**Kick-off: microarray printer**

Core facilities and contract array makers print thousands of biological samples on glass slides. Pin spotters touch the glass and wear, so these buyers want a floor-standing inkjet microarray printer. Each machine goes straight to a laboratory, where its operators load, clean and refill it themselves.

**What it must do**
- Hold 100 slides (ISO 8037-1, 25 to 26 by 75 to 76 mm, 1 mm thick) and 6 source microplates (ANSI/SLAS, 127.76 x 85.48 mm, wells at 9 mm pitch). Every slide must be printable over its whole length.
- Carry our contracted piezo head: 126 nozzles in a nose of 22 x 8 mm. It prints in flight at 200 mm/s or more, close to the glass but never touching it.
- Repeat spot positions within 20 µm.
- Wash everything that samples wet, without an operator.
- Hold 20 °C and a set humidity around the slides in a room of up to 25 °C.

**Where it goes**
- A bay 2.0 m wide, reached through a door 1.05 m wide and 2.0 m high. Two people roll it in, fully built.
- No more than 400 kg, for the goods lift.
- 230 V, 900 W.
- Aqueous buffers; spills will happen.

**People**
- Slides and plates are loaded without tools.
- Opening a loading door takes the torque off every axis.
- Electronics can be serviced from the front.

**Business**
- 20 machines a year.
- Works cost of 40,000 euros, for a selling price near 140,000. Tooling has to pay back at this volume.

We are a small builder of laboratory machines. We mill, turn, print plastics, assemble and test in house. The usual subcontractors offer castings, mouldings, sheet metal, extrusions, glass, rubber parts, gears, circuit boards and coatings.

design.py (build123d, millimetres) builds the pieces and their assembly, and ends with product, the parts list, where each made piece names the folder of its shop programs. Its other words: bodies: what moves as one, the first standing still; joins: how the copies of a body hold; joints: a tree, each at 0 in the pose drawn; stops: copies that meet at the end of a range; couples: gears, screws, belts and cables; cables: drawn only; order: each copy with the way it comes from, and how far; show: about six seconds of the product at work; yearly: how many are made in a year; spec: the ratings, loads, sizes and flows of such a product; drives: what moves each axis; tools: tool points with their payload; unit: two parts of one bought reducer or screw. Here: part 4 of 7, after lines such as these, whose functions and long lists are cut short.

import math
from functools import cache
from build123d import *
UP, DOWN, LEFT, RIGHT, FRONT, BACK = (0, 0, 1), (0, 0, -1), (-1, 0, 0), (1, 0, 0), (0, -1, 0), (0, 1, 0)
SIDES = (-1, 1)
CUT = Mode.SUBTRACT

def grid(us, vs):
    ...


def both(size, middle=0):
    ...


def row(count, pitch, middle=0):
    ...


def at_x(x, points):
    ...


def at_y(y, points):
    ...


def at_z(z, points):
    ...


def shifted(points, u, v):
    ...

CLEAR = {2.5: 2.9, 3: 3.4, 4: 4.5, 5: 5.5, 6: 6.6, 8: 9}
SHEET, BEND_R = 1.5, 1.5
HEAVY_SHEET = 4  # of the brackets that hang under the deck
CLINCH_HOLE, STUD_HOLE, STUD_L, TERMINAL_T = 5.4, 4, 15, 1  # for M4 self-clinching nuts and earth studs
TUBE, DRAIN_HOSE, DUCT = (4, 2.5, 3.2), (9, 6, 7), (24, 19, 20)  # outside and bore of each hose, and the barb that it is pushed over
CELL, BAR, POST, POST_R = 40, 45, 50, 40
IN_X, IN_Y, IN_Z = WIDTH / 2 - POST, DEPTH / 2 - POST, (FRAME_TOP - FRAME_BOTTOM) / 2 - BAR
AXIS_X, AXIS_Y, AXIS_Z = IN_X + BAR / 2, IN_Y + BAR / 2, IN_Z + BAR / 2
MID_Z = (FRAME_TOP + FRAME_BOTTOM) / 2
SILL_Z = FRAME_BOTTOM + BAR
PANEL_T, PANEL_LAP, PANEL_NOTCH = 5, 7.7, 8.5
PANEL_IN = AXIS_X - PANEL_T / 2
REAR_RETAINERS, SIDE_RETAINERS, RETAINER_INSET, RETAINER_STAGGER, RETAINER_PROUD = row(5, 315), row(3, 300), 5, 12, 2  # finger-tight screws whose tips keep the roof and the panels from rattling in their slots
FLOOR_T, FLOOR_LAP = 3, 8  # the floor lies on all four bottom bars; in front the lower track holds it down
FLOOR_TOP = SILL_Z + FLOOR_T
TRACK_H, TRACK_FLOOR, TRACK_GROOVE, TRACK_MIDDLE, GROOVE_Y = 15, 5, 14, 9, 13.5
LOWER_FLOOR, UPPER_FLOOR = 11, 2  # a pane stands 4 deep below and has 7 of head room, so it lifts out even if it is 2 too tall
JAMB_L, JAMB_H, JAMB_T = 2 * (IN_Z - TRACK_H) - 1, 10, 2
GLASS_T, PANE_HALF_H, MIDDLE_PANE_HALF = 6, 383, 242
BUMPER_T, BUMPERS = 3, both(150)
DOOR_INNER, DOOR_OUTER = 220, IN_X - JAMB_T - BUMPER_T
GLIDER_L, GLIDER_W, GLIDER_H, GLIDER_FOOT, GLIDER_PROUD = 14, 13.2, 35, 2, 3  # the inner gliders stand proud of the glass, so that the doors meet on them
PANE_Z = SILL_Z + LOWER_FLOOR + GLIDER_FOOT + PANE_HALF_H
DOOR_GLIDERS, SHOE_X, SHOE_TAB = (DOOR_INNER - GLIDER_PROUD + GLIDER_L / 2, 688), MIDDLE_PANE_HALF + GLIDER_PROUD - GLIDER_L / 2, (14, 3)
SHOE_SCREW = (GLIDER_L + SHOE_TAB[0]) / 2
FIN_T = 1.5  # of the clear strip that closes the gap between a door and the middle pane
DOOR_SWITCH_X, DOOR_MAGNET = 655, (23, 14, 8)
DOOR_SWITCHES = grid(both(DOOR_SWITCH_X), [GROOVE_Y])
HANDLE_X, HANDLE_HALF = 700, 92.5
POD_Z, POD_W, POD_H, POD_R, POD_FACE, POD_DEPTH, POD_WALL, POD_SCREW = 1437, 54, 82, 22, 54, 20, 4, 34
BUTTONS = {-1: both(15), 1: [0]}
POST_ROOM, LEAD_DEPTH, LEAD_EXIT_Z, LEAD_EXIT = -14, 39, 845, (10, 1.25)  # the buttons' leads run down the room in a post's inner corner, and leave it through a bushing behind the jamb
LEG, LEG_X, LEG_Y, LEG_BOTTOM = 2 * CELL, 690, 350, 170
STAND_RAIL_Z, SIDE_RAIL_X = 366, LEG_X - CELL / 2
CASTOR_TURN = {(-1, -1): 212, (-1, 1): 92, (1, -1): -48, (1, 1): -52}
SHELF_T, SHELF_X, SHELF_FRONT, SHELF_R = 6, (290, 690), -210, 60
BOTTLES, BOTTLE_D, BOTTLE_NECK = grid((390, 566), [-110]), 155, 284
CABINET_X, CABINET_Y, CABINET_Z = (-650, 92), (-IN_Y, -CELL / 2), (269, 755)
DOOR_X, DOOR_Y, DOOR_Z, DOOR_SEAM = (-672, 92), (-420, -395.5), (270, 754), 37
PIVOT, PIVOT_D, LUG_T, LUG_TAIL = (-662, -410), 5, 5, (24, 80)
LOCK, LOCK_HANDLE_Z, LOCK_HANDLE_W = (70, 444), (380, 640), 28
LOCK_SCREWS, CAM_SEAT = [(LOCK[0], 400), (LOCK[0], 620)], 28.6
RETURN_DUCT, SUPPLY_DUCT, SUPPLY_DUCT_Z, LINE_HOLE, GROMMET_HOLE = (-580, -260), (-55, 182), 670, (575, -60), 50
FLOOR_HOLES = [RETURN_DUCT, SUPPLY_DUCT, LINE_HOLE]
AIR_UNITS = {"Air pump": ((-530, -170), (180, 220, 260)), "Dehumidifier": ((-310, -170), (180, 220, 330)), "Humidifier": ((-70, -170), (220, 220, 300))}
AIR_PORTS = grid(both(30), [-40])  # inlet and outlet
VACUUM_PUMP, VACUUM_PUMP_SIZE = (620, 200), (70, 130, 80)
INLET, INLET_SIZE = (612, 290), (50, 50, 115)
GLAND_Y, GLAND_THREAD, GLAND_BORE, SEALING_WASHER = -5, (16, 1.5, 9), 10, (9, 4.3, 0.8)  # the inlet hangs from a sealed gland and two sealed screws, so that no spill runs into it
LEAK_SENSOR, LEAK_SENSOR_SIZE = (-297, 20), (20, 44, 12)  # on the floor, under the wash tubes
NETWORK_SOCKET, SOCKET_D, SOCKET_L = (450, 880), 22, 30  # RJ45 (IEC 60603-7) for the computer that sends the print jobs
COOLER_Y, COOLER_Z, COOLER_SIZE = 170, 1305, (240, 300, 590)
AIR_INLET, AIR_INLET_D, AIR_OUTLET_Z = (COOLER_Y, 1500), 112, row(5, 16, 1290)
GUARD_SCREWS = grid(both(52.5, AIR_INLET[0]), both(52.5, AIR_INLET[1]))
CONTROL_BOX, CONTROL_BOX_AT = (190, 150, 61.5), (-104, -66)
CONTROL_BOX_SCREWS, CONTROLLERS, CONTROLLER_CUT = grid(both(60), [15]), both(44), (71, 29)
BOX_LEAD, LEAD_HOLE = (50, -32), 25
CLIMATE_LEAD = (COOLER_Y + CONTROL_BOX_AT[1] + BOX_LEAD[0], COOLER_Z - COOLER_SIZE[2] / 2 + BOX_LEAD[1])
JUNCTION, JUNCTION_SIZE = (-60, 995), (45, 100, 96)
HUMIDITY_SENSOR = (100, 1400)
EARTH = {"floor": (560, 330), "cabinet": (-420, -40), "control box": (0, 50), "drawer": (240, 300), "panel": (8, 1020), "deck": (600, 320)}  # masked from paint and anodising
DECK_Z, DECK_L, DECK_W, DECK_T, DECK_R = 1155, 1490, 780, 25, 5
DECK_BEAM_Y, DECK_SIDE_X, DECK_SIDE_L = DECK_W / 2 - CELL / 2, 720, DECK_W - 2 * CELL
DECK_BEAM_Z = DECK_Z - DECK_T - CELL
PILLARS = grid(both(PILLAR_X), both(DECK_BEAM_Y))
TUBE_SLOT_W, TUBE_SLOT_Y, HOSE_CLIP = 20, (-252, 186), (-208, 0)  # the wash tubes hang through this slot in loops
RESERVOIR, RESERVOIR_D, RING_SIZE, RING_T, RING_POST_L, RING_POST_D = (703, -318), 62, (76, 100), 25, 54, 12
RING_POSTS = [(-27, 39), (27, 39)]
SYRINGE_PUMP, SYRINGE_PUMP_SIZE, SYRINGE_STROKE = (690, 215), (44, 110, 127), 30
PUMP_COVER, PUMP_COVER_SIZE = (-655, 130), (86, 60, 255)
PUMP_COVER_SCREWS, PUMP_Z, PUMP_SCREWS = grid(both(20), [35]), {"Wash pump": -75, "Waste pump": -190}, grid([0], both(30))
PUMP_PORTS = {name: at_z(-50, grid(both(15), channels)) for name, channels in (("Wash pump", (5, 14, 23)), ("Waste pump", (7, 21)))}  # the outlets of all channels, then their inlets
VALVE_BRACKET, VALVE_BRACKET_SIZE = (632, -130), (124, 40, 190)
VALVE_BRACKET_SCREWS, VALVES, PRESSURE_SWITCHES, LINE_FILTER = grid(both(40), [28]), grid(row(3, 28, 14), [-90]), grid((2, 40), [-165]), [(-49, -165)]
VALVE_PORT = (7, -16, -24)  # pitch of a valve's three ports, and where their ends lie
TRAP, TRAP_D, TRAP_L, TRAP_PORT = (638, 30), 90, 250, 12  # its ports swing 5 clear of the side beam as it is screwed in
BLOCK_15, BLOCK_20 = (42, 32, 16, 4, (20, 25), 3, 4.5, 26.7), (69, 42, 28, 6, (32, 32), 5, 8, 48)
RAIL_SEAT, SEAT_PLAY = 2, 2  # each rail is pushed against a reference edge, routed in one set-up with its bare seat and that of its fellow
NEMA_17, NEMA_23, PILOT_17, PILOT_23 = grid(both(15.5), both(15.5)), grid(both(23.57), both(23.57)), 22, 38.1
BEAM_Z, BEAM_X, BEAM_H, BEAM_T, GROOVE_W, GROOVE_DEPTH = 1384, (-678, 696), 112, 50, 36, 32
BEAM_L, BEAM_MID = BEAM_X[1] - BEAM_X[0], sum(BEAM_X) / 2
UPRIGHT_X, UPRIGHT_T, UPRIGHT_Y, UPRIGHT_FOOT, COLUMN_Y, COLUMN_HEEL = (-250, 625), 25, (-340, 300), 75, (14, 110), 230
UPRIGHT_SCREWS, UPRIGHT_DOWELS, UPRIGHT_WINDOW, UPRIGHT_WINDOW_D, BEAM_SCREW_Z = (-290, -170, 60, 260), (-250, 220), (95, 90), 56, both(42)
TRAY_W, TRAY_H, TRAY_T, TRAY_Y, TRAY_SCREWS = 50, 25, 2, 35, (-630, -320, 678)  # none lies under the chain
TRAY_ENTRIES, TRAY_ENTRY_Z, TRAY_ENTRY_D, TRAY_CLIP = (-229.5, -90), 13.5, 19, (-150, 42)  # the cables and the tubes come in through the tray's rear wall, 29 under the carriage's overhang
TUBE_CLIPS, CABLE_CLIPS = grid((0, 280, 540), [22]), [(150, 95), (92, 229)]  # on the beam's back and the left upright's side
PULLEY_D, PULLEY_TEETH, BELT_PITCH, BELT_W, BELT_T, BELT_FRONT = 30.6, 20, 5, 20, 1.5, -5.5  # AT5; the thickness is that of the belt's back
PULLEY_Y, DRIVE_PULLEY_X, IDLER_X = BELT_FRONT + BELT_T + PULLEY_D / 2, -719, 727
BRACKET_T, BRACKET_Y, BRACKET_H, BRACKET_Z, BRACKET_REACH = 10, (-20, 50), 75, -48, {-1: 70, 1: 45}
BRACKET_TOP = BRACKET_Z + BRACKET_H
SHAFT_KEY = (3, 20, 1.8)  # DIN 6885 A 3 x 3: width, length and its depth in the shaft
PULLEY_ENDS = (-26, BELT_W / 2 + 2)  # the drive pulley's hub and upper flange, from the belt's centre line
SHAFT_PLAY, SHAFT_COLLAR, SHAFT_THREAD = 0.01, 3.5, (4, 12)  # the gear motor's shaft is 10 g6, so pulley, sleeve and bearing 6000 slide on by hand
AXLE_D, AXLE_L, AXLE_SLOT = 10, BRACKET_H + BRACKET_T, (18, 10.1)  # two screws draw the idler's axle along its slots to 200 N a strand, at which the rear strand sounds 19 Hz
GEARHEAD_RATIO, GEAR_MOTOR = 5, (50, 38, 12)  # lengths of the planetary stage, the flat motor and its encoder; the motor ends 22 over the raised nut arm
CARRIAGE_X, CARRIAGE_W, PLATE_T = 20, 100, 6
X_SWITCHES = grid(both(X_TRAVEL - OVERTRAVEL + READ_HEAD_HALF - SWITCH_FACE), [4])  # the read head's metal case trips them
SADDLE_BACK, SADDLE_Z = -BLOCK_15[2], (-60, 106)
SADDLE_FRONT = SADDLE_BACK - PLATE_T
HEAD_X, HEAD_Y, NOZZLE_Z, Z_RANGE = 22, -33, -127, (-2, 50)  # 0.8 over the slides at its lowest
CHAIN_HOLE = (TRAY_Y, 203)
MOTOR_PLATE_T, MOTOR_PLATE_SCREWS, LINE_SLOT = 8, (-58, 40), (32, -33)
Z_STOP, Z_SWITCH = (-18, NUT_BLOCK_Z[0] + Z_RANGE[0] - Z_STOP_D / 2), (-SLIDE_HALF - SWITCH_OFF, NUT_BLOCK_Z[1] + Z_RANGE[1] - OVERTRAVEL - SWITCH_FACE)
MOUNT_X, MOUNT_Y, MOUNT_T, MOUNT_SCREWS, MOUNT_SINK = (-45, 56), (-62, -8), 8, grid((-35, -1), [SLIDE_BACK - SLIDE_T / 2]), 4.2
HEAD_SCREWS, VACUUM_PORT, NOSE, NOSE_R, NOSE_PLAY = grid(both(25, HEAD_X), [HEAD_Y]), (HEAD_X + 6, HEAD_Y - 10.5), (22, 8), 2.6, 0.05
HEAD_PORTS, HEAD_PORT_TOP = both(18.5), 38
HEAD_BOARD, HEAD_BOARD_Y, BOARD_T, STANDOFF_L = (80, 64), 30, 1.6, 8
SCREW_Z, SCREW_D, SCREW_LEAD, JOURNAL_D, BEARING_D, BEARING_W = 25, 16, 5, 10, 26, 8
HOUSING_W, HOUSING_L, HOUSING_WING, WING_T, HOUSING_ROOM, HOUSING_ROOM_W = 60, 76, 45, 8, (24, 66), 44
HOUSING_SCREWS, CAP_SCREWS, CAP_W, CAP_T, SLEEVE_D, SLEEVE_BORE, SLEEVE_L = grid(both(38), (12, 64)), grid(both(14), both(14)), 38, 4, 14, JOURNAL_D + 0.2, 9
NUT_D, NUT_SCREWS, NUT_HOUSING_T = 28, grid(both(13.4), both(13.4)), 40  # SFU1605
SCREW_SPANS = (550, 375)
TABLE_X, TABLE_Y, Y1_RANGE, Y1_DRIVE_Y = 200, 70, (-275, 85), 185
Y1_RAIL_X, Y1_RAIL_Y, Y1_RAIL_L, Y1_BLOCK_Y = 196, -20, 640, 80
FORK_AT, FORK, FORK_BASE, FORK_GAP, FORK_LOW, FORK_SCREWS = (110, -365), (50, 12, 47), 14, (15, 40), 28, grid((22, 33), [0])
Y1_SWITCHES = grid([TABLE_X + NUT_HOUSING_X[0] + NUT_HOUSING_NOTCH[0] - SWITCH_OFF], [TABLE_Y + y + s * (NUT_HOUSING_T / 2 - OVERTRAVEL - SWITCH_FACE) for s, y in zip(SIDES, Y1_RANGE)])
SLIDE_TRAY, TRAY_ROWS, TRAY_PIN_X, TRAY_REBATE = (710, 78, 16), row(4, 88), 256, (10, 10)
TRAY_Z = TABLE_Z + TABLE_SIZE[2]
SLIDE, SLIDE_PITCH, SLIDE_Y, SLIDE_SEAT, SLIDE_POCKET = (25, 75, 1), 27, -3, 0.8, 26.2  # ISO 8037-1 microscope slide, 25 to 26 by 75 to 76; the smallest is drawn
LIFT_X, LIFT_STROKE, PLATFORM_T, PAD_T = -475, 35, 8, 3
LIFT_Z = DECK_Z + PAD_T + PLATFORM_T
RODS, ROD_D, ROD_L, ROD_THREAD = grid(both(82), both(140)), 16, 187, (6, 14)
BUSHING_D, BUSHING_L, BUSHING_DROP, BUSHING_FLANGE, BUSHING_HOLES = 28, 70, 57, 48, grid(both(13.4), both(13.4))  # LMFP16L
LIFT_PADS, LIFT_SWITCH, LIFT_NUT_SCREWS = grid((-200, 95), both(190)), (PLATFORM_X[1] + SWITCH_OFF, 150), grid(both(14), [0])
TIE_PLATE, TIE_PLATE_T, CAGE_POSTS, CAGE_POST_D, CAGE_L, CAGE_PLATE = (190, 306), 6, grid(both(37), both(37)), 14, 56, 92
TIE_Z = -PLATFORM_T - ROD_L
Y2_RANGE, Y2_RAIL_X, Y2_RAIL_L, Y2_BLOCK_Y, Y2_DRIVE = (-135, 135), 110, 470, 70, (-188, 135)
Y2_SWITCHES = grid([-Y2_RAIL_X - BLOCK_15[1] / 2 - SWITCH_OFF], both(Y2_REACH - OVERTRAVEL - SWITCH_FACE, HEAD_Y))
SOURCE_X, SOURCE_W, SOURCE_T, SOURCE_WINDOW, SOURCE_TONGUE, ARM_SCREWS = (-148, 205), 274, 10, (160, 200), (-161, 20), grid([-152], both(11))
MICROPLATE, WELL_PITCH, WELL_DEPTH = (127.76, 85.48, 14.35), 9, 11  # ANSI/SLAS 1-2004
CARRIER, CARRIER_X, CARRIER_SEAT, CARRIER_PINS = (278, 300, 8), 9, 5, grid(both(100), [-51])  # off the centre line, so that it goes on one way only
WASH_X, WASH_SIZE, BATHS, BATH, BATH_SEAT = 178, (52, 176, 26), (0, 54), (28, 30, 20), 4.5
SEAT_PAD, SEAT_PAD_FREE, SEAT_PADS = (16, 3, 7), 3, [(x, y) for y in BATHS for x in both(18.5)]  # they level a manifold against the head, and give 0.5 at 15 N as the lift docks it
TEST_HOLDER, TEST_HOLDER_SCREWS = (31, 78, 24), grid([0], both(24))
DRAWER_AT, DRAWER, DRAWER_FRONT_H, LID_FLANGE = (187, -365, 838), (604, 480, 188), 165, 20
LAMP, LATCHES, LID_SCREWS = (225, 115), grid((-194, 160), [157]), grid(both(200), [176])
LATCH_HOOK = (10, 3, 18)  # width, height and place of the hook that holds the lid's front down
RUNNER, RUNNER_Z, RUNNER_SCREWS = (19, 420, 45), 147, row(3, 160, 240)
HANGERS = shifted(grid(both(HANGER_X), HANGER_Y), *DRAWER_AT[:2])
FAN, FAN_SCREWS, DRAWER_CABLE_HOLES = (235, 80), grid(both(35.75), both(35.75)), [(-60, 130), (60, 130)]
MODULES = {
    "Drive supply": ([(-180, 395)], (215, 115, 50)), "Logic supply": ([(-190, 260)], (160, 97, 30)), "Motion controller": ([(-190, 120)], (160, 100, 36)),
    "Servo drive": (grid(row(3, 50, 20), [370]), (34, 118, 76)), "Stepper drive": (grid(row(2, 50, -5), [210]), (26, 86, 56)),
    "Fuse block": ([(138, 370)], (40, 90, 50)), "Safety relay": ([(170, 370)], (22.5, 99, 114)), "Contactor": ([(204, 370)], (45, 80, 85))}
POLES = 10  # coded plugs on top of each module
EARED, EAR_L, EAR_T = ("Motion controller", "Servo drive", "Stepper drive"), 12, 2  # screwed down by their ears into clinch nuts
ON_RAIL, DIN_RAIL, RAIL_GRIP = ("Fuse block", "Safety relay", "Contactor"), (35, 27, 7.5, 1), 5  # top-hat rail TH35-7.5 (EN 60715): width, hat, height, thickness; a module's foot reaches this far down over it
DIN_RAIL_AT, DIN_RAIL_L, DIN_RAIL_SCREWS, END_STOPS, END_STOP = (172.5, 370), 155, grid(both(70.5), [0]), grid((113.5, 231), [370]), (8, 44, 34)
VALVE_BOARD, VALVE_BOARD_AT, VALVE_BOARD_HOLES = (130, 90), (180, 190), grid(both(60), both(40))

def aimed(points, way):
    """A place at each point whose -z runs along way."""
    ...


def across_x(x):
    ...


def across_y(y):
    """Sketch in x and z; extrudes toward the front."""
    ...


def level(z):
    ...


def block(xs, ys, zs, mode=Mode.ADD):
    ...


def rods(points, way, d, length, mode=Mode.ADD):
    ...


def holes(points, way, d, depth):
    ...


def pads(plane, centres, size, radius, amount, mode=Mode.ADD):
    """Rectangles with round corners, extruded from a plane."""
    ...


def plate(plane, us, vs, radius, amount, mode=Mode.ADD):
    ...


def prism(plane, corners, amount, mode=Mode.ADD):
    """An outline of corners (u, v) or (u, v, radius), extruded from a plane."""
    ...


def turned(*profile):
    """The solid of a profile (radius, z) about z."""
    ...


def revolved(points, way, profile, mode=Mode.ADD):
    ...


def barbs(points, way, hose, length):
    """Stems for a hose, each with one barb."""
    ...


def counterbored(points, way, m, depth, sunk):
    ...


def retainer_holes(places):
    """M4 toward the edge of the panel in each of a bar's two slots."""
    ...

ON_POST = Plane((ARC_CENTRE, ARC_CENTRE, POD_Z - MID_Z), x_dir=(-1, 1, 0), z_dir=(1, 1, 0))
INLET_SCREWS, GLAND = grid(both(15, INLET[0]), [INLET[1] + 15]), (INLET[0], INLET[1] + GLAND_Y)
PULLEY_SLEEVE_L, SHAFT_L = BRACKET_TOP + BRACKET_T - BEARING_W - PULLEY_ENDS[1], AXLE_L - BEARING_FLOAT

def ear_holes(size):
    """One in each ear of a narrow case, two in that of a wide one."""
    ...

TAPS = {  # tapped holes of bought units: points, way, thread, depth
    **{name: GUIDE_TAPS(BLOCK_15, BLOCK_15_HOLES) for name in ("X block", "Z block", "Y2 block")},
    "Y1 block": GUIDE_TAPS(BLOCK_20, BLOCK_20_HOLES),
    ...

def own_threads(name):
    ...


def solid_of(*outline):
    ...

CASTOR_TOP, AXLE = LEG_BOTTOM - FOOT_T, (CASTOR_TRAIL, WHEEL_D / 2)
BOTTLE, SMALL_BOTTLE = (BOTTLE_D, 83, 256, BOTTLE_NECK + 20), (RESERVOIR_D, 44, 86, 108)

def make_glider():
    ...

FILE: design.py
def make_pane_shoe():
    """Takes a corner of the middle pane; its tab lies beside the glass, where a key reaches the screw."""
    with BuildPart() as part:
        add(make_glider())
        block((GLIDER_L / 2 - 1, GLIDER_L / 2 + SHOE_TAB[0]), both(GLIDER_W / 2), (0, SHOE_TAB[1]))
        holes([(SHOE_SCREW, 0, 0)], UP, CLEAR[4], SHOE_TAB[1])
    return part.part


def make_door_seal():
    """Clips on a door's inner edge at x = 0. Its stiff fin ends in a lip on the middle pane, and is notched round the gliders."""
    between, reach = PANE_HALF_H + GLIDER_FOOT - GLIDER_H, 2 * GROOVE_Y - GLASS_T / 2 - 0.05
    with BuildPart() as part:
        block((-FIN_T, 8), both(GLASS_T / 2 + FIN_T), both(between))
        block((-FIN_T, 0), (0, reach), both(between))
        block((-FIN_T, 0), (GLIDER_W / 2, reach), both(MID_Z + IN_Z - TRACK_H - PANE_Z - 1))
        block((0, 8), both(GLASS_T / 2), both(between), CUT)
    return part.part


def make_door_handle():
    with BuildPart() as part:
        with BuildLine():
            FilletPolyline((0, -24, HANDLE_HALF), (-28, -24, HANDLE_HALF), (-28, -24, -HANDLE_HALF), (0, -24, -HANDLE_HALF), radius=12)
        with BuildSketch(Plane((0, -24, HANDLE_HALF), z_dir=LEFT)):
            Circle(5)
        sweep()
        revolved(at_y(0, grid([0], both(HANDLE_HALF))), FRONT, [(0, 0), (15, 0), (15, -4), (10, -6), (10, -31), (7, -34), (0, -34)])
        own_threads("Door handle")
    return part.part


def make_lock_handle():
    low, high = (z - LOCK[1] for z in LOCK_HANDLE_Z)
    with BuildPart() as part:
        plate(across_y(0), both(LOCK_HANDLE_W / 2), (low, high), 3, 11)
        plate(across_y(-9), both(9), (14, high - 8), 2, 2, CUT)
        plate(across_y(-9), both(7.5), (15.5, high - 9.5), 1, 3)
        holes([(0, 0, 0)], FRONT, 12.1, 11)
        own_threads("Lock handle")
    return part.part


def make_lock_barrel():
    with BuildPart() as part:
        revolved([(0, 0, 0)], FRONT, [(0, CAM_SEAT), (6, CAM_SEAT), (6, -11.05), (8, -11.05), (8, -13), (0, -13)])
        block(both(4), (0, CAM_SEAT + 3), both(4))
        block(both(0.8), (-13, -8), both(4), CUT)
        own_threads("Lock barrel")
    return part.part


def make_lock_cam():
    with BuildPart() as part:
        plate(across_y(CAM_SEAT + 3), (-7, 18), both(7), 3, 3)
        block(both(4.03), (0, CAM_SEAT + 3), both(4.03), CUT)
    return part.part


def make_button_body():
    """16 mm panel unit; z = 0 on the panel's face."""
    return solid_of((0, -24), (8, -24), (8, 0), (10.5, 0), (10.5, 3), (9.5, 4), (7, 4), (7, 0), (0, 0))


def make_button_cap():
    return solid_of((0, 0), (6.95, 0), (6.95, 6), (5, 7), (0, 7))


def make_power_lamp():
    return solid_of((0, -24), (8, -24), (8, 0), (10, 0), (10, 2), (8, 3), (6, 6), (0, 7))


def make_mushroom():
    return solid_of((0, 0), (6.95, 0), (6.95, 8), (17, 10), (18, 12), (18, 18), (14, 22), (7, 24), (0, 24.5))


def make_cooler():
    """x = 0 on the face that seals on the panel."""
    out, w, h = COOLER_SIZE
    with BuildPart() as part:
        plate(level(-h / 2), (-out, 0), both(w / 2), 6, h)
        pads(across_x(-out), grid([0], row(9, 18, 160) + row(9, 18, -150)), (220, 8), 0, 6, CUT)
        holes(at_x(0, shifted([AIR_INLET], -COOLER_Y, -COOLER_Z)), LEFT, AIR_INLET_D, 40)
        plate(across_x(0), both(82, 40), (AIR_OUTLET_Z[0] - COOLER_Z - 6, AIR_OUTLET_Z[-1] - COOLER_Z + 6), 4, -30, CUT)
        own_threads("Cooler")
    return part.part


def make_fan_guard():
    corners = shifted(GUARD_SCREWS, -AIR_INLET[0], -AIR_INLET[1])
    with BuildPart() as part:
        with BuildSketch():
            for r in range(60, 10, -9):
                Circle(r)
                Circle(r - 2, mode=CUT)
            Circle(9)
            for angle in (45, -45):
                Rectangle(148, 3, rotation=angle)
            with Locations(*corners):
                Circle(5)
                Circle(CLEAR[4] / 2, mode=CUT)
        extrude(amount=2)
    return part.part


def make_climate_controller():
    with BuildPart() as part:
        pads(across_y(0), [(0, 0)], (78, 35), 2, 6)
        pads(across_y(-5.5), [(-8, 0)], (48, 20), 1, 1, CUT)
        rods(at_y(-6, grid([28], both(7))), FRONT, 8, 1)
        pads(across_y(0), [(0, 0)], (CONTROLLER_CUT[0] - 0.2, CONTROLLER_CUT[1] - 0.2), 0, -60)
        for s in SIDES:  # spring clips that catch behind the panel
            edge = s * (CONTROLLER_CUT[0] / 2 - 0.1)
            prism(level(-5), [(edge, SHEET + 0.1), (edge + 0.6 * s, SHEET + 0.1), (edge, SHEET + 8)], 10)
    return part.part


def make_air_unit(name):
    """A base with its works, and the filter, fins or tank above it."""
    w, d, h = AIR_UNITS[name][1]
    with BuildPart() as part:
        pads(level(0), [(0, 0)], (w, d), 10, 110)
        if name == "Air pump":
            rods([(0, 0, 110)], UP, w - 30, h - 130)
        elif name == "Dehumidifier":
            pads(level(110), grid(row(9, 18), [40]), (6, 120), 0, h - 130)
            pads(level(110), [(0, -50)], (w - 20, 100), 8, h - 130)
        else:
            pads(level(110), [(0, 0)], (w - 20, d - 20), 35, h - 130)
        barbs(at_z(h - 20, AIR_PORTS), UP, DUCT, 20)
        own_threads(name)
    return part.part


def rail_foot(width):
    """The recess that sits on the top-hat rail, with a catch under each of its flanges."""
    edge, under = DIN_RAIL[0] / 2 + 0.05, RAIL_GRIP - DIN_RAIL[3] - 0.1
    prism(across_x(-width / 2), [(-edge, 0), (edge, 0), (edge - 0.65, under), (edge, under), (edge, RAIL_GRIP), (-edge, RAIL_GRIP), (-edge, under), (0.65 - edge, under)], width, CUT)


def make_module(name):
    """A cased electrical unit with its row of coded plugs on top."""
    w, d, h = size = MODULES[name][1]
    with BuildPart() as part:
        block(both(w / 2), both(d / 2), (0, h - 10))
        block(both(min(w, 20) / 2), both(d / 2 - 6), (h - 10, h))
        holes(at_z(h, grid([0], row(POLES, (d - 16) / POLES))), DOWN, 4, 5)
        if w > 100:
            pads(level(h - 10), grid(row(5, 10, -w / 4 - 5) + row(5, 10, w / 4 + 5), [0]), (4, d - 24), 0, -2, CUT)
        if name in ON_RAIL:
            rail_foot(w)
        elif name in EARED:
            pads(level(0), [(0, 0)], (w + 2 * EAR_L, d) if w > d else (w, d + 2 * EAR_L), 3, EAR_T)
            holes(at_z(0, ear_holes(size)), UP, CLEAR[4], EAR_T)
        else:
            own_threads(name)
    return part.part


def make_din_rail():
    width, hat, height, t = DIN_RAIL
    half = [(hat / 2, 0), (hat / 2, height - t), (width / 2, height - t), (width / 2, height), (hat / 2 - t, height), (hat / 2 - t, t)]
    with BuildPart() as part:
        prism(across_x(-DIN_RAIL_L / 2), half + [(-u, v) for u, v in reversed(half)], DIN_RAIL_L)
        holes(at_z(0, DIN_RAIL_SCREWS), UP, CLEAR[4], t)
    return part.part


def make_end_stop():
    w, d, h = END_STOP
    with BuildPart() as part:
        block(both(w / 2), both(d / 2), (0, h))
        rail_foot(w)
    return part.part


def make_cased(name, xs, ys, zs):
    with BuildPart() as part:
        plate(level(zs[0]), xs, ys, 3, zs[1] - zs[0])
        own_threads(name)
    return part.part


def make_lid_latch():
    with BuildPart() as part:
        add(make_cased("Lid latch", both(10), (-8, 0), (-6, 21)))
        pads(across_y(0), [(0, LATCH_HOOK[2])], LATCH_HOOK, 0.5, -3)
    return part.part


def make_mains_inlet():
    w, d, h = INLET_SIZE
    with BuildPart() as part:
        pads(level(0), [(0, 0)], INLET_SIZE, 3, -h)
        pads(across_y(-d / 2), grid([0], row(4, 14, -80)), (38, 5), 0, -3, CUT)
        pads(across_y(d / 2), [(0, -85)], (25, 18), 3, 16, CUT)  # IEC 60320 C14
        pads(across_y(d / 2), [(0, -45)], (20, 26), 2, -4)
        holes([(0, GLAND_Y, 0)], DOWN, *GLAND_THREAD[::2])
        own_threads("Mains inlet")
    return part.part


def make_vacuum_pump():
    w, d, h = VACUUM_PUMP_SIZE
    with BuildPart() as part:
        pads(level(0), [(0, 0)], (w, d), 4, 12)
        block(both(w / 2 - 6), (-d / 2 + 4, -12), (12, h - 10))
        rods([(0, -12, 36)], BACK, 52, d / 2 + 8)
        barbs(at_z(h - 10, grid(both(14), [-38])), UP, TUBE, 10)
        own_threads("Vacuum pump")
    return part.part


def make_tube_pump(name):
    """Peristaltic, with one channel for each bath; the wash pump has a third for the wiper."""
    with BuildPart() as part:
        pads(across_y(0), [(0, 0)], (60, 76), 8, -28)
        rods([(0, 28, 0)], BACK, 42, 52)
        barbs([(x, y, z + 12) for x, y, z in PUMP_PORTS[name]], DOWN, TUBE, 12)
        own_threads(name)
    return part.part


def make_vacuum_trap():
    r = TRAP_D / 2
    with BuildPart() as part:
        add(turned((0, 12), (4, 12), (4, 0), (10, 0), (10, -15), (r, -15), (r, -60), (r - 3, -60), (r - 3, 12 - TRAP_L), (r - 15, -TRAP_L), (0, -TRAP_L)))
        for s in SIDES:
            barbs([(0, s * (r - 1), -38)], (0, s, 0), TUBE, TRAP_PORT + 1)
        barbs([(0, 0, -TRAP_L)], DOWN, TUBE, TRAP_PORT)  # a check valve, which drains it whenever the vacuum is off
    return part.part


def make_solenoid_valve():
    with BuildPart() as part:
        pads(across_y(0), [(0, 0)], (22, 34), 2, 26)
        rods([(0, -13, 17)], UP, 19, 24)
        barbs(at_z(VALVE_PORT[2] + 7, grid(row(3, VALVE_PORT[0]), [VALVE_PORT[1]])), DOWN, TUBE, 7)
        own_threads("Solenoid valve")
    return part.part


def make_pressure_switch():
    with BuildPart() as part:
        pads(across_y(0), [(0, 0)], (32, 32), 2, 25)
        pads(across_y(-24.5), [(0, 5)], (24, 13), 0, 1, CUT)
        rods(at_y(-25, grid(row(3, 9), [-9])), FRONT, 5, 1)
        barbs([(0, -12, -16)], DOWN, TUBE, 8)
        own_threads("Pressure switch")
    return part.part


def make_line_filter():
    with BuildPart() as part:
        pads(across_y(0), [(0, 0)], (14, 30), 2, 10)
        revolved([(0, -20, 0)], DOWN, [(0, -19), (3, -19), (12, -16), (12, 16), (3, 19), (0, 19)])
        for s in SIDES:
            barbs([(0, -20, 19 * s)], (0, 0, s), TUBE, 7)
        own_threads("Line filter")
    return part.part


SYRINGE_Y = -SYRINGE_PUMP_SIZE[1] / 2 - 17


def make_syringe_pump():
    w, d, h = SYRINGE_PUMP_SIZE
    with BuildPart() as part:
        pads(level(0), [(0, 0)], SYRINGE_PUMP_SIZE, 2, h)
        plate(across_y(-d / 2), both(16), (100, h - 2), 4, 30)  # selector valve
        for s in SIDES:
            barbs([(16 * s, SYRINGE_Y, 113)], (s, 0, 0), TUBE, 6)
        block(both(5.05), (-d / 2, 12 - d / 2), (36 - SYRINGE_STROKE, 44), CUT)
        own_threads("Syringe pump")
    return part.part


def make_syringe_barrel():
    return solid_of((2.35, 48), (6, 48), (6, 100), (0.8, 100), (0.8, 95), (2.35, 95))


def make_syringe_plunger():
    with BuildPart() as part:
        block(both(5), (SYRINGE_Y - 7, 11.95 - SYRINGE_PUMP_SIZE[1] / 2), (36, 44))
        revolved([(0, SYRINGE_Y, 0)], DOWN, [(0, 44), (1.5, 44), (1.5, 88), (2.3, 88), (2.3, 94), (0, 94)])
    return part.part


def rail_outline(width, height, play=0):
    w, low, high = width / 2 + play, 0.58 * height, 0.84 * height
    half = [(w, 0), (w, low + play), (w - 1.2, (low + high) / 2), (w, high - play), (w, height + play)]
    return half + [(-u, v) for u, v in reversed(half)]


def make_rail(size, length, count):
    width, height, pitch, m, seat = size
    with BuildPart() as part:
        prism(across_x(-length / 2), rail_outline(width, height), length)
        counterbored(at_z(height, grid(row(count, pitch), [0])), DOWN, m, height, height - seat)
    return part.part


def make_guide_block(name, size, rail):
    """z = 0 under its rail; the end caps hold the wipers."""
    length, width, top, under = size[:4]
    with BuildPart() as part:
        block(both(length / 2), both(width / 2 - 0.5), (under, top - 0.5))
        block(both(size[7] / 2), both(width / 2), (under, top))
        prism(across_x(-length / 2), rail_outline(*rail[:2], 0.04), length, CUT)
        own_threads(name)
    return part.part


def make_size_23(length, shaft, pilot=1.6):
    """NEMA 23 case with its encoder; z = 0 on the flange, the shaft toward +z."""
    with BuildPart() as part:
        pads(level(0), [(0, 0)], (57, 57), 4, 14 - length)
        pads(level(-5), grid(both(28), both(28)), (18, 18), 3, -length, CUT)
        rods([(0, 0, 14 - length)], DOWN, 46, 14)
        rods([(0, 0, 0)], UP, PILOT_23, pilot)
        holes(at_z(0, NEMA_23), DOWN, CLEAR[4] + 0.3, 5)
        holes([(0, 0, -12)], UP, shaft + 0.1, 12 + pilot)
    return part.part


def make_gear_motor():
    """z = 0 on the flange of the planetary stage; the flat motor and its encoder follow."""
    gearhead, motor, encoder = GEAR_MOTOR
    with BuildPart() as part:
        add(make_size_23(gearhead + 14, JOURNAL_D, 18))
        rods([(0, 0, -gearhead)], DOWN, 56, motor)
        rods([(0, 0, -gearhead - motor)], DOWN, 46, encoder)
    return part.part


def make_shaft(d, reach):
    return solid_of((0, -11.95), (d / 2, -11.95), (d / 2, reach - 0.5), (d / 2 - 0.5, reach), (0, reach))


def shaft_key(z, mode=Mode.ADD):
    width, length, depth = SHAFT_KEY
    pads(across_y(JOURNAL_D / 2 - depth), [(0, z)], (width, length), width, -width, mode)


def make_shaft_key():
    with BuildPart() as part:
        shaft_key(0)
    return part.part


def make_x_motor_shaft():
    with BuildPart() as part:
        add(make_shaft(JOURNAL_D - SHAFT_PLAY, SHAFT_L))
        rods([(0, 0, PULLEY_ENDS[0] - BRACKET_Z)], DOWN, SLEEVE_D, SHAFT_COLLAR)
        own_threads("X motor shaft")
        block(both(JOURNAL_D), (-JOURNAL_D, 0.5 - JOURNAL_D / 2), both(4, -19 - BRACKET_Z), CUT)  # flat for the set screw
        shaft_key(-BRACKET_Z, CUT)
    return part.part


def make_z_motor():
    with BuildPart() as part:
        prism(level(0), [(s * a, t * b) for s, t, swap in ((1, 1, 0), (-1, 1, 1), (-1, -1, 0), (1, -1, 1)) for a, b in ((21, 17), (17, 21))[::1 - 2 * swap]], 44)
        rods([(0, 0, 44)], UP, 34, 14)
        rods([(0, 0, 0)], DOWN, PILOT_17, 2)
        holes([(0, 0, -2)], UP, 8.1, 14)
        own_threads("Z motor")
    return part.part


def make_z_nut():
    with BuildPart() as part:
        add(turned((4.03, -12), (5, -12), (5, 0), (10.9, 0), (10.9, 4), (4.03, 4)))
        block(both(12), both(8), (-12, 4), Mode.INTERSECT)
        own_threads("Z nut")
    return part.part


def make_lift_nut():
    with BuildPart() as part:
        add(turned((5.03, -30), (9, -30), (9, -5), (18.5, -5), (18.5, 0), (5.03, 0)))
        holes(at_z(0, LIFT_NUT_SCREWS), DOWN, CLEAR[4], 5)
    return part.part


def make_ball_bushing():
    with BuildPart() as part:
        rods([(0, 0, 0)], DOWN, BUSHING_FLANGE, 6)
        rods([(0, 0, -BUSHING_DROP)], UP, BUSHING_D, BUSHING_L)
        holes([(0, 0, -BUSHING_DROP)], UP, ROD_D + 0.02, BUSHING_L)
        holes(at_z(0, BUSHING_HOLES), DOWN, CLEAR[4], 6)
    return part.part


def make_collar():
    with BuildPart() as part:
        add(turned((ROD_D / 2 - 0.01, -13), (16, -13), (16, 0), (ROD_D / 2 - 0.01, 0)))
        block((0, 20), both(0.8), (-13, 0), CUT)
    return part.part


def make_ball_screw(span):
    """Along z from the shoulder that bears on the fixed bearing."""
    r, j, front = SCREW_D / 2, JOURNAL_D / 2, BEARING_W / 2 - span
    return solid_of((0, front - 10), (j - 0.5, front - 10), (j, front - 9.5), (j, front), (r - 1, front), (r, front + 1), (r, -1), (r - 1, 0), (j, 0), (j, 33), (4, 33), (4, 49.5), (3.5, 50), (0, 50))


def make_ball_nut():
    half = NUT_HOUSING_T / 2
    with BuildPart() as part:
        revolved([(0, 0, 0)], FRONT, [(8.03, -half - 10), (24, -half - 10), (24, -half), (NUT_D / 2, -half), (NUT_D / 2, half), (8.03, half)])
        block(both(30), both(40), both(20), Mode.INTERSECT)
        holes(at_y(-half, NUT_SCREWS), FRONT, CLEAR[5], 10)
    return part.part


def make_coupling():
    bellows = [(r, z + dz) for z in range(10, 20, 3) for r, dz in ((9.5, 0), (12, 0.5), (12, 1))]
    return solid_of((4, 0), (12.5, 0), (12.5, 9), (9.5, 9), *bellows, (9.5, 21), (12.5, 21), (12.5, 30), (4, 30), (4, 21), (7, 21), (7, 9), (4, 9))


def make_pulley(name):
    """AT5 pulley; z = 0 on the belt's centre line."""
    r, half = PULLEY_D / 2, BELT_W / 2 + 1
    bore = 5 if name == "Drive pulley" else 7.05
    with BuildPart() as part:
        add(turned((bore, -half - 1), (18, -half - 1), (18, -half), (r, -half), (r, half), (18, half), (18, half + 1), (bore, half + 1)))
        with BuildSketch(level(-half)):
            with PolarLocations(r, PULLEY_TEETH):
                Rectangle(2.2, 2.7)
        extrude(amount=2 * half, mode=CUT)
        if name in TAPS:
            add(turned((bore, PULLEY_ENDS[0]), (12, PULLEY_ENDS[0]), (12, -half), (bore, -half)))
            block(both(SHAFT_KEY[0] / 2), (0, bore + 1.4), PULLEY_ENDS, CUT)  # keyway
            own_threads(name)
    return part.part


def make_idler_hub():
    """The bearings' inner rings with their spacers, between the bracket and the top plate."""
    low, high, half, bore = BRACKET_Z + BRACKET_T, BRACKET_TOP - 0.2, BELT_W / 2 + 2.05, AXLE_D / 2
    return solid_of((bore, low), (9, low), (9, -half), (7, -half), (7, half), (9, half), (9, high), (bore, high))


def make_belt():
    with BuildPart() as part:
        with BuildSketch():
            SlotCenterToCenter(IDLER_X - DRIVE_PULLEY_X, PULLEY_D + 2 * BELT_T)
            SlotCenterToCenter(IDLER_X - DRIVE_PULLEY_X, PULLEY_D, mode=CUT)
        extrude(amount=BELT_W / 2, both=True)
    return part.part


def make_print_head():
    """z = 0 on the head mount's upper face. The row of 126 nozzles in the nose's flat face is left out"""
    with BuildPart() as part:
        pads(level(0), [(0, 0)], (30, 12), 1, 34)
        pads(level(0), [(0, 0)], (58, 10), 2, 3)
        pads(level(0), [(0, 0)], NOSE, NOSE_R, -MOUNT_T)
        pads(across_y(2), [(0, 28)], (2 * HEAD_PORTS[1] + 4, 4), 0, 4)
        barbs(at_z(30, grid(HEAD_PORTS, [0])), UP, TUBE, HEAD_PORT_TOP - 30)
        block(both(9), both(2), (34, 38))
        holes(at_z(0, shifted(HEAD_SCREWS, -HEAD_X, -HEAD_Y)), UP, CLEAR[3], 3)
    return part.part


def make_slab(size):
    with BuildPart() as part:
        pads(level(0), [(0, 0)], size, 0, size[2])
    return part.part


def make_microplate():
    with BuildPart() as part:
        pads(level(0), [(0, 0)], MICROPLATE, 3.2, 2.5)
        pads(level(0), [(0, 0)], (MICROPLATE[0] - 4, MICROPLATE[1] - 4), 2, MICROPLATE[2])
        holes(at_z(MICROPLATE[2], grid(row(12, WELL_PITCH), row(8, WELL_PITCH))), DOWN, 6.8, WELL_DEPTH)
    return part.part


def make_inner_runner():
    with BuildPart() as part:
        block((0, 10.95), both(RUNNER[1] / 2), both(12))
        own_threads("Inner runner")
    return part.part


def make_outer_runner():
    with BuildPart() as part:
        block((3, RUNNER[0]), both(RUNNER[1] / 2), both(RUNNER[2] / 2))
        block((3, 11), both(RUNNER[1] / 2), both(12.05), CUT)
        own_threads("Outer runner")
    return part.part


def make_fan():
    with BuildPart() as part:
        pads(across_y(0), [(0, 0)], (80, 80), 4, 25)
        holes([(0, 0, 0)], FRONT, 76, 25)
        rods([(0, 0, 0)], FRONT, 34, 22)
        for size in ((78, 4), (4, 78)):
            pads(across_y(0), [(0, 0)], size, 0, 4)
        own_threads("Fan")
    return part.part


# ---------------------------------------------------------------- where everything stands

HERE = Pos(0, 0, 0)
DECK = Pos(0, 0, DECK_Z)
UNDER_DECK = Pos(0, 0, DECK_Z - DECK_T)
BEAM = Pos(0, 0, BEAM_Z)
CARRIAGE = BEAM * Pos(CARRIAGE_X, 0, 0)
TABLE = DECK * Pos(TABLE_X, TABLE_Y, 0)
LIFT = Pos(LIFT_X, 0, LIFT_Z)
SUNK_IN = Pos(0, 0, -RAIL_SEAT)
SOURCE = LIFT * SUNK_IN * Pos(0, HEAD_Y, BLOCK_15[2])
WASH = SOURCE * Pos(WASH_X, 0, SOURCE_T)
CARRIER_AT = SOURCE * Pos(CARRIER_X, 0, SOURCE_T)
IN_DRAWER = Pos(DRAWER_AT)
DRAWER_FLOOR = IN_DRAWER * Pos(0, 0, SHEET)
OVER_RAIL = DRAWER_FLOOR * Pos(0, 0, DIN_RAIL[2] - RAIL_GRIP)
COOLER = Pos(-AXIS_X - PANEL_T / 2, COOLER_Y, COOLER_Z)
UNDER_COOLER = COOLER * Pos(*CONTROL_BOX_AT, -COOLER_SIZE[2] / 2)
ON_VALVE_BRACKET, ON_PUMP_COVER = UNDER_DECK * Pos(VALVE_BRACKET), UNDER_DECK * Pos(PUMP_COVER)
ON_LOCK = Pos(LOCK[0], DOOR_Y[0] - SHEET, LOCK[1])
ON_SYRINGE_PUMP = DECK * Pos(SYRINGE_PUMP)
TEST_HOLDER_AT = DECK * Pos(UPRIGHT_X[0], HEAD_Y, UPRIGHT_FOOT)
DRIVES = [DECK * Pos(TABLE_X, Y1_DRIVE_Y, 0), LIFT * Pos(Y2_DRIVE)]
NUTS = [TABLE * Pos(0, 0, SCREW_Z), LIFT * Pos(Y2_DRIVE[0], HEAD_Y, SCREW_Z)]
END_BLOCKS = [drive * Pos(0, -span, 0) for drive, span in zip(DRIVES, SCREW_SPANS)]
SPACERS = [TABLE * SUNK_IN * Pos(x, 0, BLOCK_20[2]) for x in both(Y1_RAIL_X)]
TRAYS = [TABLE * Pos(0, y, TRAY_Z) for y in TRAY_ROWS]
MANIFOLDS = [WASH * Pos(0, y, WASH_SIZE[2] - BATH_SEAT + SEAT_PAD_FREE) for y in BATHS]
CORNER_SIGNS = grid(SIDES, SIDES)
FEET = [Pos(x * LEG_X, y * LEG_Y, CASTOR_TOP) for x, y in CORNER_SIGNS]
FORKS = [Pos(x * LEG_X, y * LEG_Y, 0) * Rot(0, 0, CASTOR_TURN[x, y]) for x, y in CORNER_SIGNS]
FLIP, TURN, ALONG_Y = Rot(0, 180, 0), Rot(0, 0, 180), Rot(0, 0, 90)
TRACKS = [Pos(0, -AXIS_Y, MID_Z) * turn * Pos(0, 0, -IN_Z) for turn in (HERE, FLIP)]
JAMBS = [Plane((s * IN_X, -AXIS_Y, MID_Z), x_dir=UP, z_dir=(-s, 0, 0)).location for s in SIDES]
DOORS, MIDDLE_PANE = [Pos(0, -AXIS_Y - GROOVE_Y, PANE_Z) * turn for turn in (FLIP, HERE)], Pos(0, GROOVE_Y - AXIS_Y, PANE_Z)
DOOR_MID = (DOOR_INNER + DOOR_OUTER) / 2
RUNNERS = [IN_DRAWER * Pos(0, DRAWER[1] / 2, RUNNER_Z) * turn * Pos(DRAWER[0] / 2, 0, 0) for turn in (FLIP, HERE)]
BRACKETS = [BEAM * Pos(x, 0, 0) for x in BEAM_X]
HEAD_BOARD_AT = CARRIAGE * Pos(0, HEAD_BOARD_Y, SADDLE_Z[1] + MOTOR_PLATE_T)
VALVE_BOARD_ON = DRAWER_FLOOR * Pos(VALVE_BOARD_AT)


def corner(x, y, z, height):
    """Local +x and +y point out of the enclosure."""
    return Plane((x * AXIS_X, y * AXIS_Y, MID_Z + height), x_dir=(x, 0, 0) if x * y * z > 0 else (0, y, 0), z_dir=(0, 0, z)).location


def each(frames, places):
    return [f * p for f in (frames if isinstance(frames, list) else [frames]) for p in places]


def spots(frames, points, turn=HERE):
    return each(frames, [Pos(p) * turn for p in points])


def outwards(frame, pair, turn):
    """A pair of switches, the first turned end for end."""
    return [frame * Pos(p) * turn * end for p, end in zip(pair, (TURN, HERE))]


def seats(frames, points, way):
    return each(frames, aimed(points, way))


def frame_bar(origin, inward, opening):
    return Plane(origin, x_dir=Vector(inward).cross(Vector(opening)), z_dir=opening).location


def on_screw(y):
    """On both ball screws' axes, z toward the motor."""
    return seats(DRIVES, [(0, y, SCREW_Z)], FRONT)


def on_edges(frames, xs):
    """On the lower edge of a pane, then on its upper one."""
    return [frame * turn * Pos(x, 0, -PANE_HALF_H - GLIDER_FOOT) for frame in frames for turn in (HERE, Rot(180, 0, 0)) for x in xs]


def retainers(bars, places):
    return [seat * Pos(0, 0, RETAINER_PROUD) for points, way, *_ in retainer_holes(places) for seat in seats(bars, points, way)]


CORNERS = [corner(x, y, z, z * AXIS_Z) for z in SIDES for x, y in CORNER_SIGNS]
PODS = [corner(s, -1, 1, 0) * ON_POST.location for s in SIDES]
BUTTON_SEATS = [pod * Pos(0, y, POD_FACE) for pod, s in zip(PODS, SIDES) for y in BUTTONS[s]] + seats(IN_DRAWER, at_y(0, [LAMP]), BACK)
X_MOTOR = BEAM * Pos(DRIVE_PULLEY_X, PULLEY_Y, BRACKET_Z)
IDLER = BEAM * Pos(IDLER_X, PULLEY_Y, 0)
Z_MOTOR = CARRIAGE * Pos(0, HEAD_Y, SADDLE_Z[1] + MOTOR_PLATE_T)
LIFT_MOTOR = LIFT * Pos(0, 0, TIE_Z - TIE_PLATE_T)
Y_MOTORS = [drive * Pos(0, HOUSING_L, SCREW_Z) * Rot(90, 0, 0) for drive in DRIVES]
FACING_FRONT, UPRIGHT_RAIL = Plane.XZ.location, Plane((0, 0, 0), x_dir=UP, z_dir=FRONT).location
SWITCHES = {
    "X limit switch": outwards(BEAM, at_z(-BEAM_H / 2, X_SWITCHES), Rot(180, 0, 0)), "Y1 limit switch": outwards(DECK, Y1_SWITCHES, ALONG_Y),
    "Y2 limit switch": outwards(LIFT, Y2_SWITCHES, ALONG_Y), "Lift home switch": spots(DECK * Pos(LIFT_X, 0, 0), [LIFT_SWITCH], ALONG_Y),
    "Z home switch": spots(CARRIAGE, at_y(SADDLE_FRONT, [Z_SWITCH]), UPRIGHT_RAIL), "Door switch": outwards(TRACKS[0], at_z(LOWER_FLOOR, DOOR_SWITCHES), HERE)}

EARTH_STUDS = (seats(HERE, [(*EARTH["floor"], SILL_Z), (*EARTH["cabinet"], CABINET_Z[0])], DOWN) + seats(UNDER_COOLER, [(*EARTH["control box"], -CONTROL_BOX[2])], DOWN)
               + seats(IN_DRAWER, [(*EARTH["drawer"], 0)], DOWN) + seats(IN_DRAWER, [(*EARTH["drawer"], DRAWER[2] + SHEET)], UP))
ON_STUDS = [stud * Pos(0, 0, t) for stud, t in zip(EARTH_STUDS, (FLOOR_T, SHEET, SHEET, SHEET, SHEET))]
ON_TAPS = seats(UNDER_DECK, [EARTH["deck"]], UP) + seats(HERE, at_x(-PANEL_IN, [EARTH["panel"]]), LEFT)

AT = {
    "Leg A": [Pos(s * LEG_X, s * LEG_Y, LEG_BOTTOM) * turn for s, turn in zip(SIDES, (HERE, TURN))],
    "Leg B": [Pos(-s * LEG_X, s * LEG_Y, LEG_BOTTOM) * turn for s, turn in zip(SIDES, (HERE, TURN))],
    "Side rail": [Pos(s * SIDE_RAIL_X, 0, STAND_RAIL_Z) * Rot(0, 0, 90 * s) for s in SIDES],
    "Cross rail": [Pos(0, 0, STAND_RAIL_Z)],
    "Foot plate": FEET, "Castor mount": FEET, "Castor fork": FORKS, "Castor wheel": seats(FORKS, at_y(0, [AXLE]), FRONT),
    "Shelf": [Pos(0, 0, STAND_RAIL_Z - CELL - SHELF_T)], "Bottle ring": [Pos(0, 0, STAND_RAIL_Z + CELL)],
    "Bottle": spots(HERE, at_z(STAND_RAIL_Z - CELL, BOTTLES)), "Bottle cap": spots(HERE, at_z(STAND_RAIL_Z - CELL + BOTTLE[3], BOTTLES)),
    **{name: [HERE] for name in ("Cabinet shell", "Cabinet top", "Cabinet door", "Lock strip")},
    "Door lug": [Pos(*PIVOT, z) for z in (CABINET_Z[0] - LUG_T, CABINET_Z[1])],
    "Pivot pin": [Pos(*PIVOT, z) for z in (CABINET_Z[0] - LUG_T, CABINET_Z[1] + LUG_T - 10)], "Pivot washer": [Pos(*PIVOT, CABINET_Z[0])],
    **{name: [ON_LOCK] for name in ("Lock handle", "Lock barrel", "Lock cam")},
    **{name: [Pos(*centre, CABINET_Z[0] + SHEET)] for name, (centre, _) in AIR_UNITS.items()},
    "Sheet grommet": spots(HERE, at_z(CABINET_Z[1] - SHEET, [RETURN_DUCT])) + seats(HERE, [(SUPPLY_DUCT[0], CABINET_Y[1] - SHEET, SUPPLY_DUCT_Z)], FRONT),
    "Loom gland": seats(IN_DRAWER, at_y(DRAWER[1], DRAWER_CABLE_HOLES), BACK),
    "Front bar": [frame_bar((0, -AXIS_Y, MID_Z + s * AXIS_Z), BACK, (0, 0, -s)) for s in SIDES],
    "Rear bar": [frame_bar((0, AXIS_Y, MID_Z + s * AXIS_Z), FRONT, (0, 0, -s)) for s in SIDES],
    "Bottom side bar": [frame_bar((s * AXIS_X, 0, MID_Z - AXIS_Z), (-s, 0, 0), UP) for s in SIDES],
    "Top side bar": [frame_bar((s * AXIS_X, 0, MID_Z + AXIS_Z), (-s, 0, 0), DOWN) for s in SIDES],
    "Corner block": CORNERS,
    "Left front post": [corner(-1, -1, 1, 0)], "Right front post": [corner(1, -1, 1, 0)], "Rear post": [corner(s, 1, 1, 0) for s in SIDES],
    "Post bushing": seats(HERE, at_y(-IN_Y, grid(both(AXIS_X + POST_ROOM), [LEAD_EXIT_Z])), BACK),
    "Floor": [Pos(0, 0, SILL_Z)], "Floor grommet": spots(HERE, at_z(SILL_Z, FLOOR_HOLES)),
    "Mains inlet": [Pos(*INLET, SILL_Z)], "Inlet gland": [Pos(*GLAND, FLOOR_TOP)], "Sealing washer": spots(HERE, at_z(FLOOR_TOP, INLET_SCREWS)),
    "Vacuum pump": [Pos(*VACUUM_PUMP, FLOOR_TOP)], "Leak sensor": [Pos(*LEAK_SENSOR, FLOOR_TOP)], "Pillar": spots(HERE, at_z(FLOOR_TOP, PILLARS)),
    "Roof": [Pos(0, 0, MID_Z + AXIS_Z)], "Rear panel": [Pos(0, AXIS_Y, MID_Z) * FACING_FRONT],
    "Left panel": [Pos(-AXIS_X, 0, MID_Z) * Plane.YZ.location], "Right panel": [Pos(AXIS_X, 0, MID_Z) * Plane.YZ.location],
    "Network socket": seats(HERE, at_y(AXIS_Y + PANEL_T / 2, [NETWORK_SOCKET]), FRONT), "Socket nut": seats(HERE, at_y(AXIS_Y - PANEL_T / 2, [NETWORK_SOCKET]), BACK),
    "Lower track": TRACKS[:1], "Upper track": TRACKS[1:], "Jamb": JAMBS,
    "Door bumper": [p for s in SIDES for p in seats(Pos(0, -AXIS_Y - GROOVE_Y, MID_Z), at_x(s * (IN_X - JAMB_T), grid([0], BUMPERS)), (-s, 0, 0))],
    "Door pane": spots(DOORS, [(DOOR_MID, 0, 0)]), "Middle pane": [MIDDLE_PANE],
    "Glider": on_edges(DOORS, DOOR_GLIDERS), "Pane shoe": on_edges([MIDDLE_PANE * TURN, MIDDLE_PANE], [SHOE_X]), "Door seal": spots(DOORS, [(DOOR_INNER, 0, 0)]),
    "Door handle": spots(DOORS, [(HANDLE_X, -GLASS_T / 2, 0)]), "Handle washer": seats(DOORS, at_y(GLASS_T / 2, grid([HANDLE_X], both(HANDLE_HALF))), FRONT),
    "Door magnet": spots(HERE, [(x, (GLASS_T + DOOR_MAGNET[1]) / 2 - AXIS_Y - GROOVE_Y, SILL_Z + TRACK_H + 1) for x in both(DOOR_SWITCH_X + 5.5)]),
    "Button pod": PODS[:1], "Stop pod": PODS[1:],
    **{name: [seat] for pair, seat in zip((("Halt switch", "Halt button"), ("Start switch", "Start button"), ("Emergency stop", "Stop mushroom"), ("Power lamp",)), BUTTON_SEATS) for name in pair},
    "Ring nut": [seat * Pos(0, 0, -wall - 4) for seat, wall in zip(BUTTON_SEATS, (POD_WALL, POD_WALL, POD_WALL, SHEET))],
    "Cooler": [COOLER], "Fan guard": [Pos(-PANEL_IN, *AIR_INLET) * Plane.YZ.location], "Control box": [UNDER_COOLER],
    "Climate controller": spots(UNDER_COOLER, at_y(-CONTROL_BOX[1] / 2, grid(CONTROLLERS, [-CONTROL_BOX[2] / 2 - 4]))),
    "Box spacer": spots(UNDER_COOLER, at_z(SHEET - CONTROL_BOX[2], CONTROL_BOX_SCREWS)),
    "Box grommet": seats(UNDER_COOLER, at_x(CONTROL_BOX[0] / 2, [BOX_LEAD]), RIGHT), "Panel grommet": seats(HERE, at_x(-PANEL_IN, [CLIMATE_LEAD]), RIGHT),
    "Earth stud": EARTH_STUDS, "Earth terminal": ON_STUDS + ON_TAPS, "Earth nut": spots(ON_STUDS, [(0, 0, TERMINAL_T)]),
    "Junction box": [Pos(-PANEL_IN, *JUNCTION)], "Humidity sensor": spots(HERE, at_y(AXIS_Y - PANEL_T / 2, [HUMIDITY_SENSOR])),
    "Deck": [DECK],
    "Deck beam": [Pos(0, s * DECK_BEAM_Y, DECK_BEAM_Z) * turn for s, turn in zip(SIDES, (HERE, TURN))],
    "Deck side beam": [Pos(s * DECK_SIDE_X, 0, DECK_BEAM_Z) * Rot(0, 0, 90 * s) for s in SIDES],
    "Hanger": spots(UNDER_DECK, HANGERS[:2], TURN) + spots(UNDER_DECK, HANGERS[2:]), "Duct spigot": [UNDER_DECK * Pos(SUPPLY_DUCT)],
    "Pump cover": [ON_PUMP_COVER], **{name: [ON_PUMP_COVER * Pos(0, HEAVY_SHEET, z)] for name, z in PUMP_Z.items()},
    "Hose clip": [UNDER_DECK * Pos(HOSE_CLIP) * FLIP], "Tube clip": spots(BEAM, at_y(BEAM_T, TUBE_CLIPS), Plane((0, 0, 0), x_dir=UP, z_dir=BACK).location),
    "Cable clip": spots(DECK, at_x(UPRIGHT_X[0] + UPRIGHT_T / 2, CABLE_CLIPS), Plane.YZ.location) + spots(BEAM, at_z(BEAM_H / 2 + TRAY_T, [TRAY_CLIP]), TURN * ALONG_Y),
    "Cable fork": [DECK * Pos(FORK_AT)],
    "Valve bracket": [ON_VALVE_BRACKET], "Solenoid valve": spots(ON_VALVE_BRACKET, at_y(0, VALVES)),
    "Pressure switch": spots(ON_VALVE_BRACKET, at_y(0, PRESSURE_SWITCHES)), "Line filter": spots(ON_VALVE_BRACKET, at_y(0, LINE_FILTER)),
    "Vacuum trap": [UNDER_DECK * Pos(TRAP)],
    "Ring post": spots(DECK * Pos(RESERVOIR), RING_POSTS), "Reservoir ring": [DECK * Pos(*RESERVOIR, RING_POST_L)],
    "Reservoir": [DECK * Pos(RESERVOIR)], "Reservoir cap": [DECK * Pos(*RESERVOIR, SMALL_BOTTLE[3])],
    "Syringe pump": [ON_SYRINGE_PUMP], "Syringe barrel": [ON_SYRINGE_PUMP * Pos(0, SYRINGE_Y, 0)], "Syringe plunger": [ON_SYRINGE_PUMP],
    "Upright": spots(DECK, grid(UPRIGHT_X, [0])), "Upright dowel": spots(DECK, at_z(-10.5, grid(UPRIGHT_X, UPRIGHT_DOWELS))),
    "Test holder": [TEST_HOLDER_AT], "Test slide": [TEST_HOLDER_AT * Pos(0, 0, TEST_HOLDER[2] - SLIDE_SEAT)],
    "Beam": [BEAM], "Cover strip": [BEAM], "Chain tray": [BEAM * Pos(BEAM_MID, TRAY_Y, BEAM_H / 2)],
    "Tray bushing": seats(BEAM, at_y(TRAY_Y + TRAY_W / 2, grid(TRAY_ENTRIES, [BEAM_H / 2 + TRAY_ENTRY_Z])), BACK),
    "Chain foot": [BEAM * Pos(0, 0, BEAM_H / 2 + TRAY_T)], "Chain flange": [CARRIAGE * Pos(CARRIAGE_W / 2, *CHAIN_HOLE)],
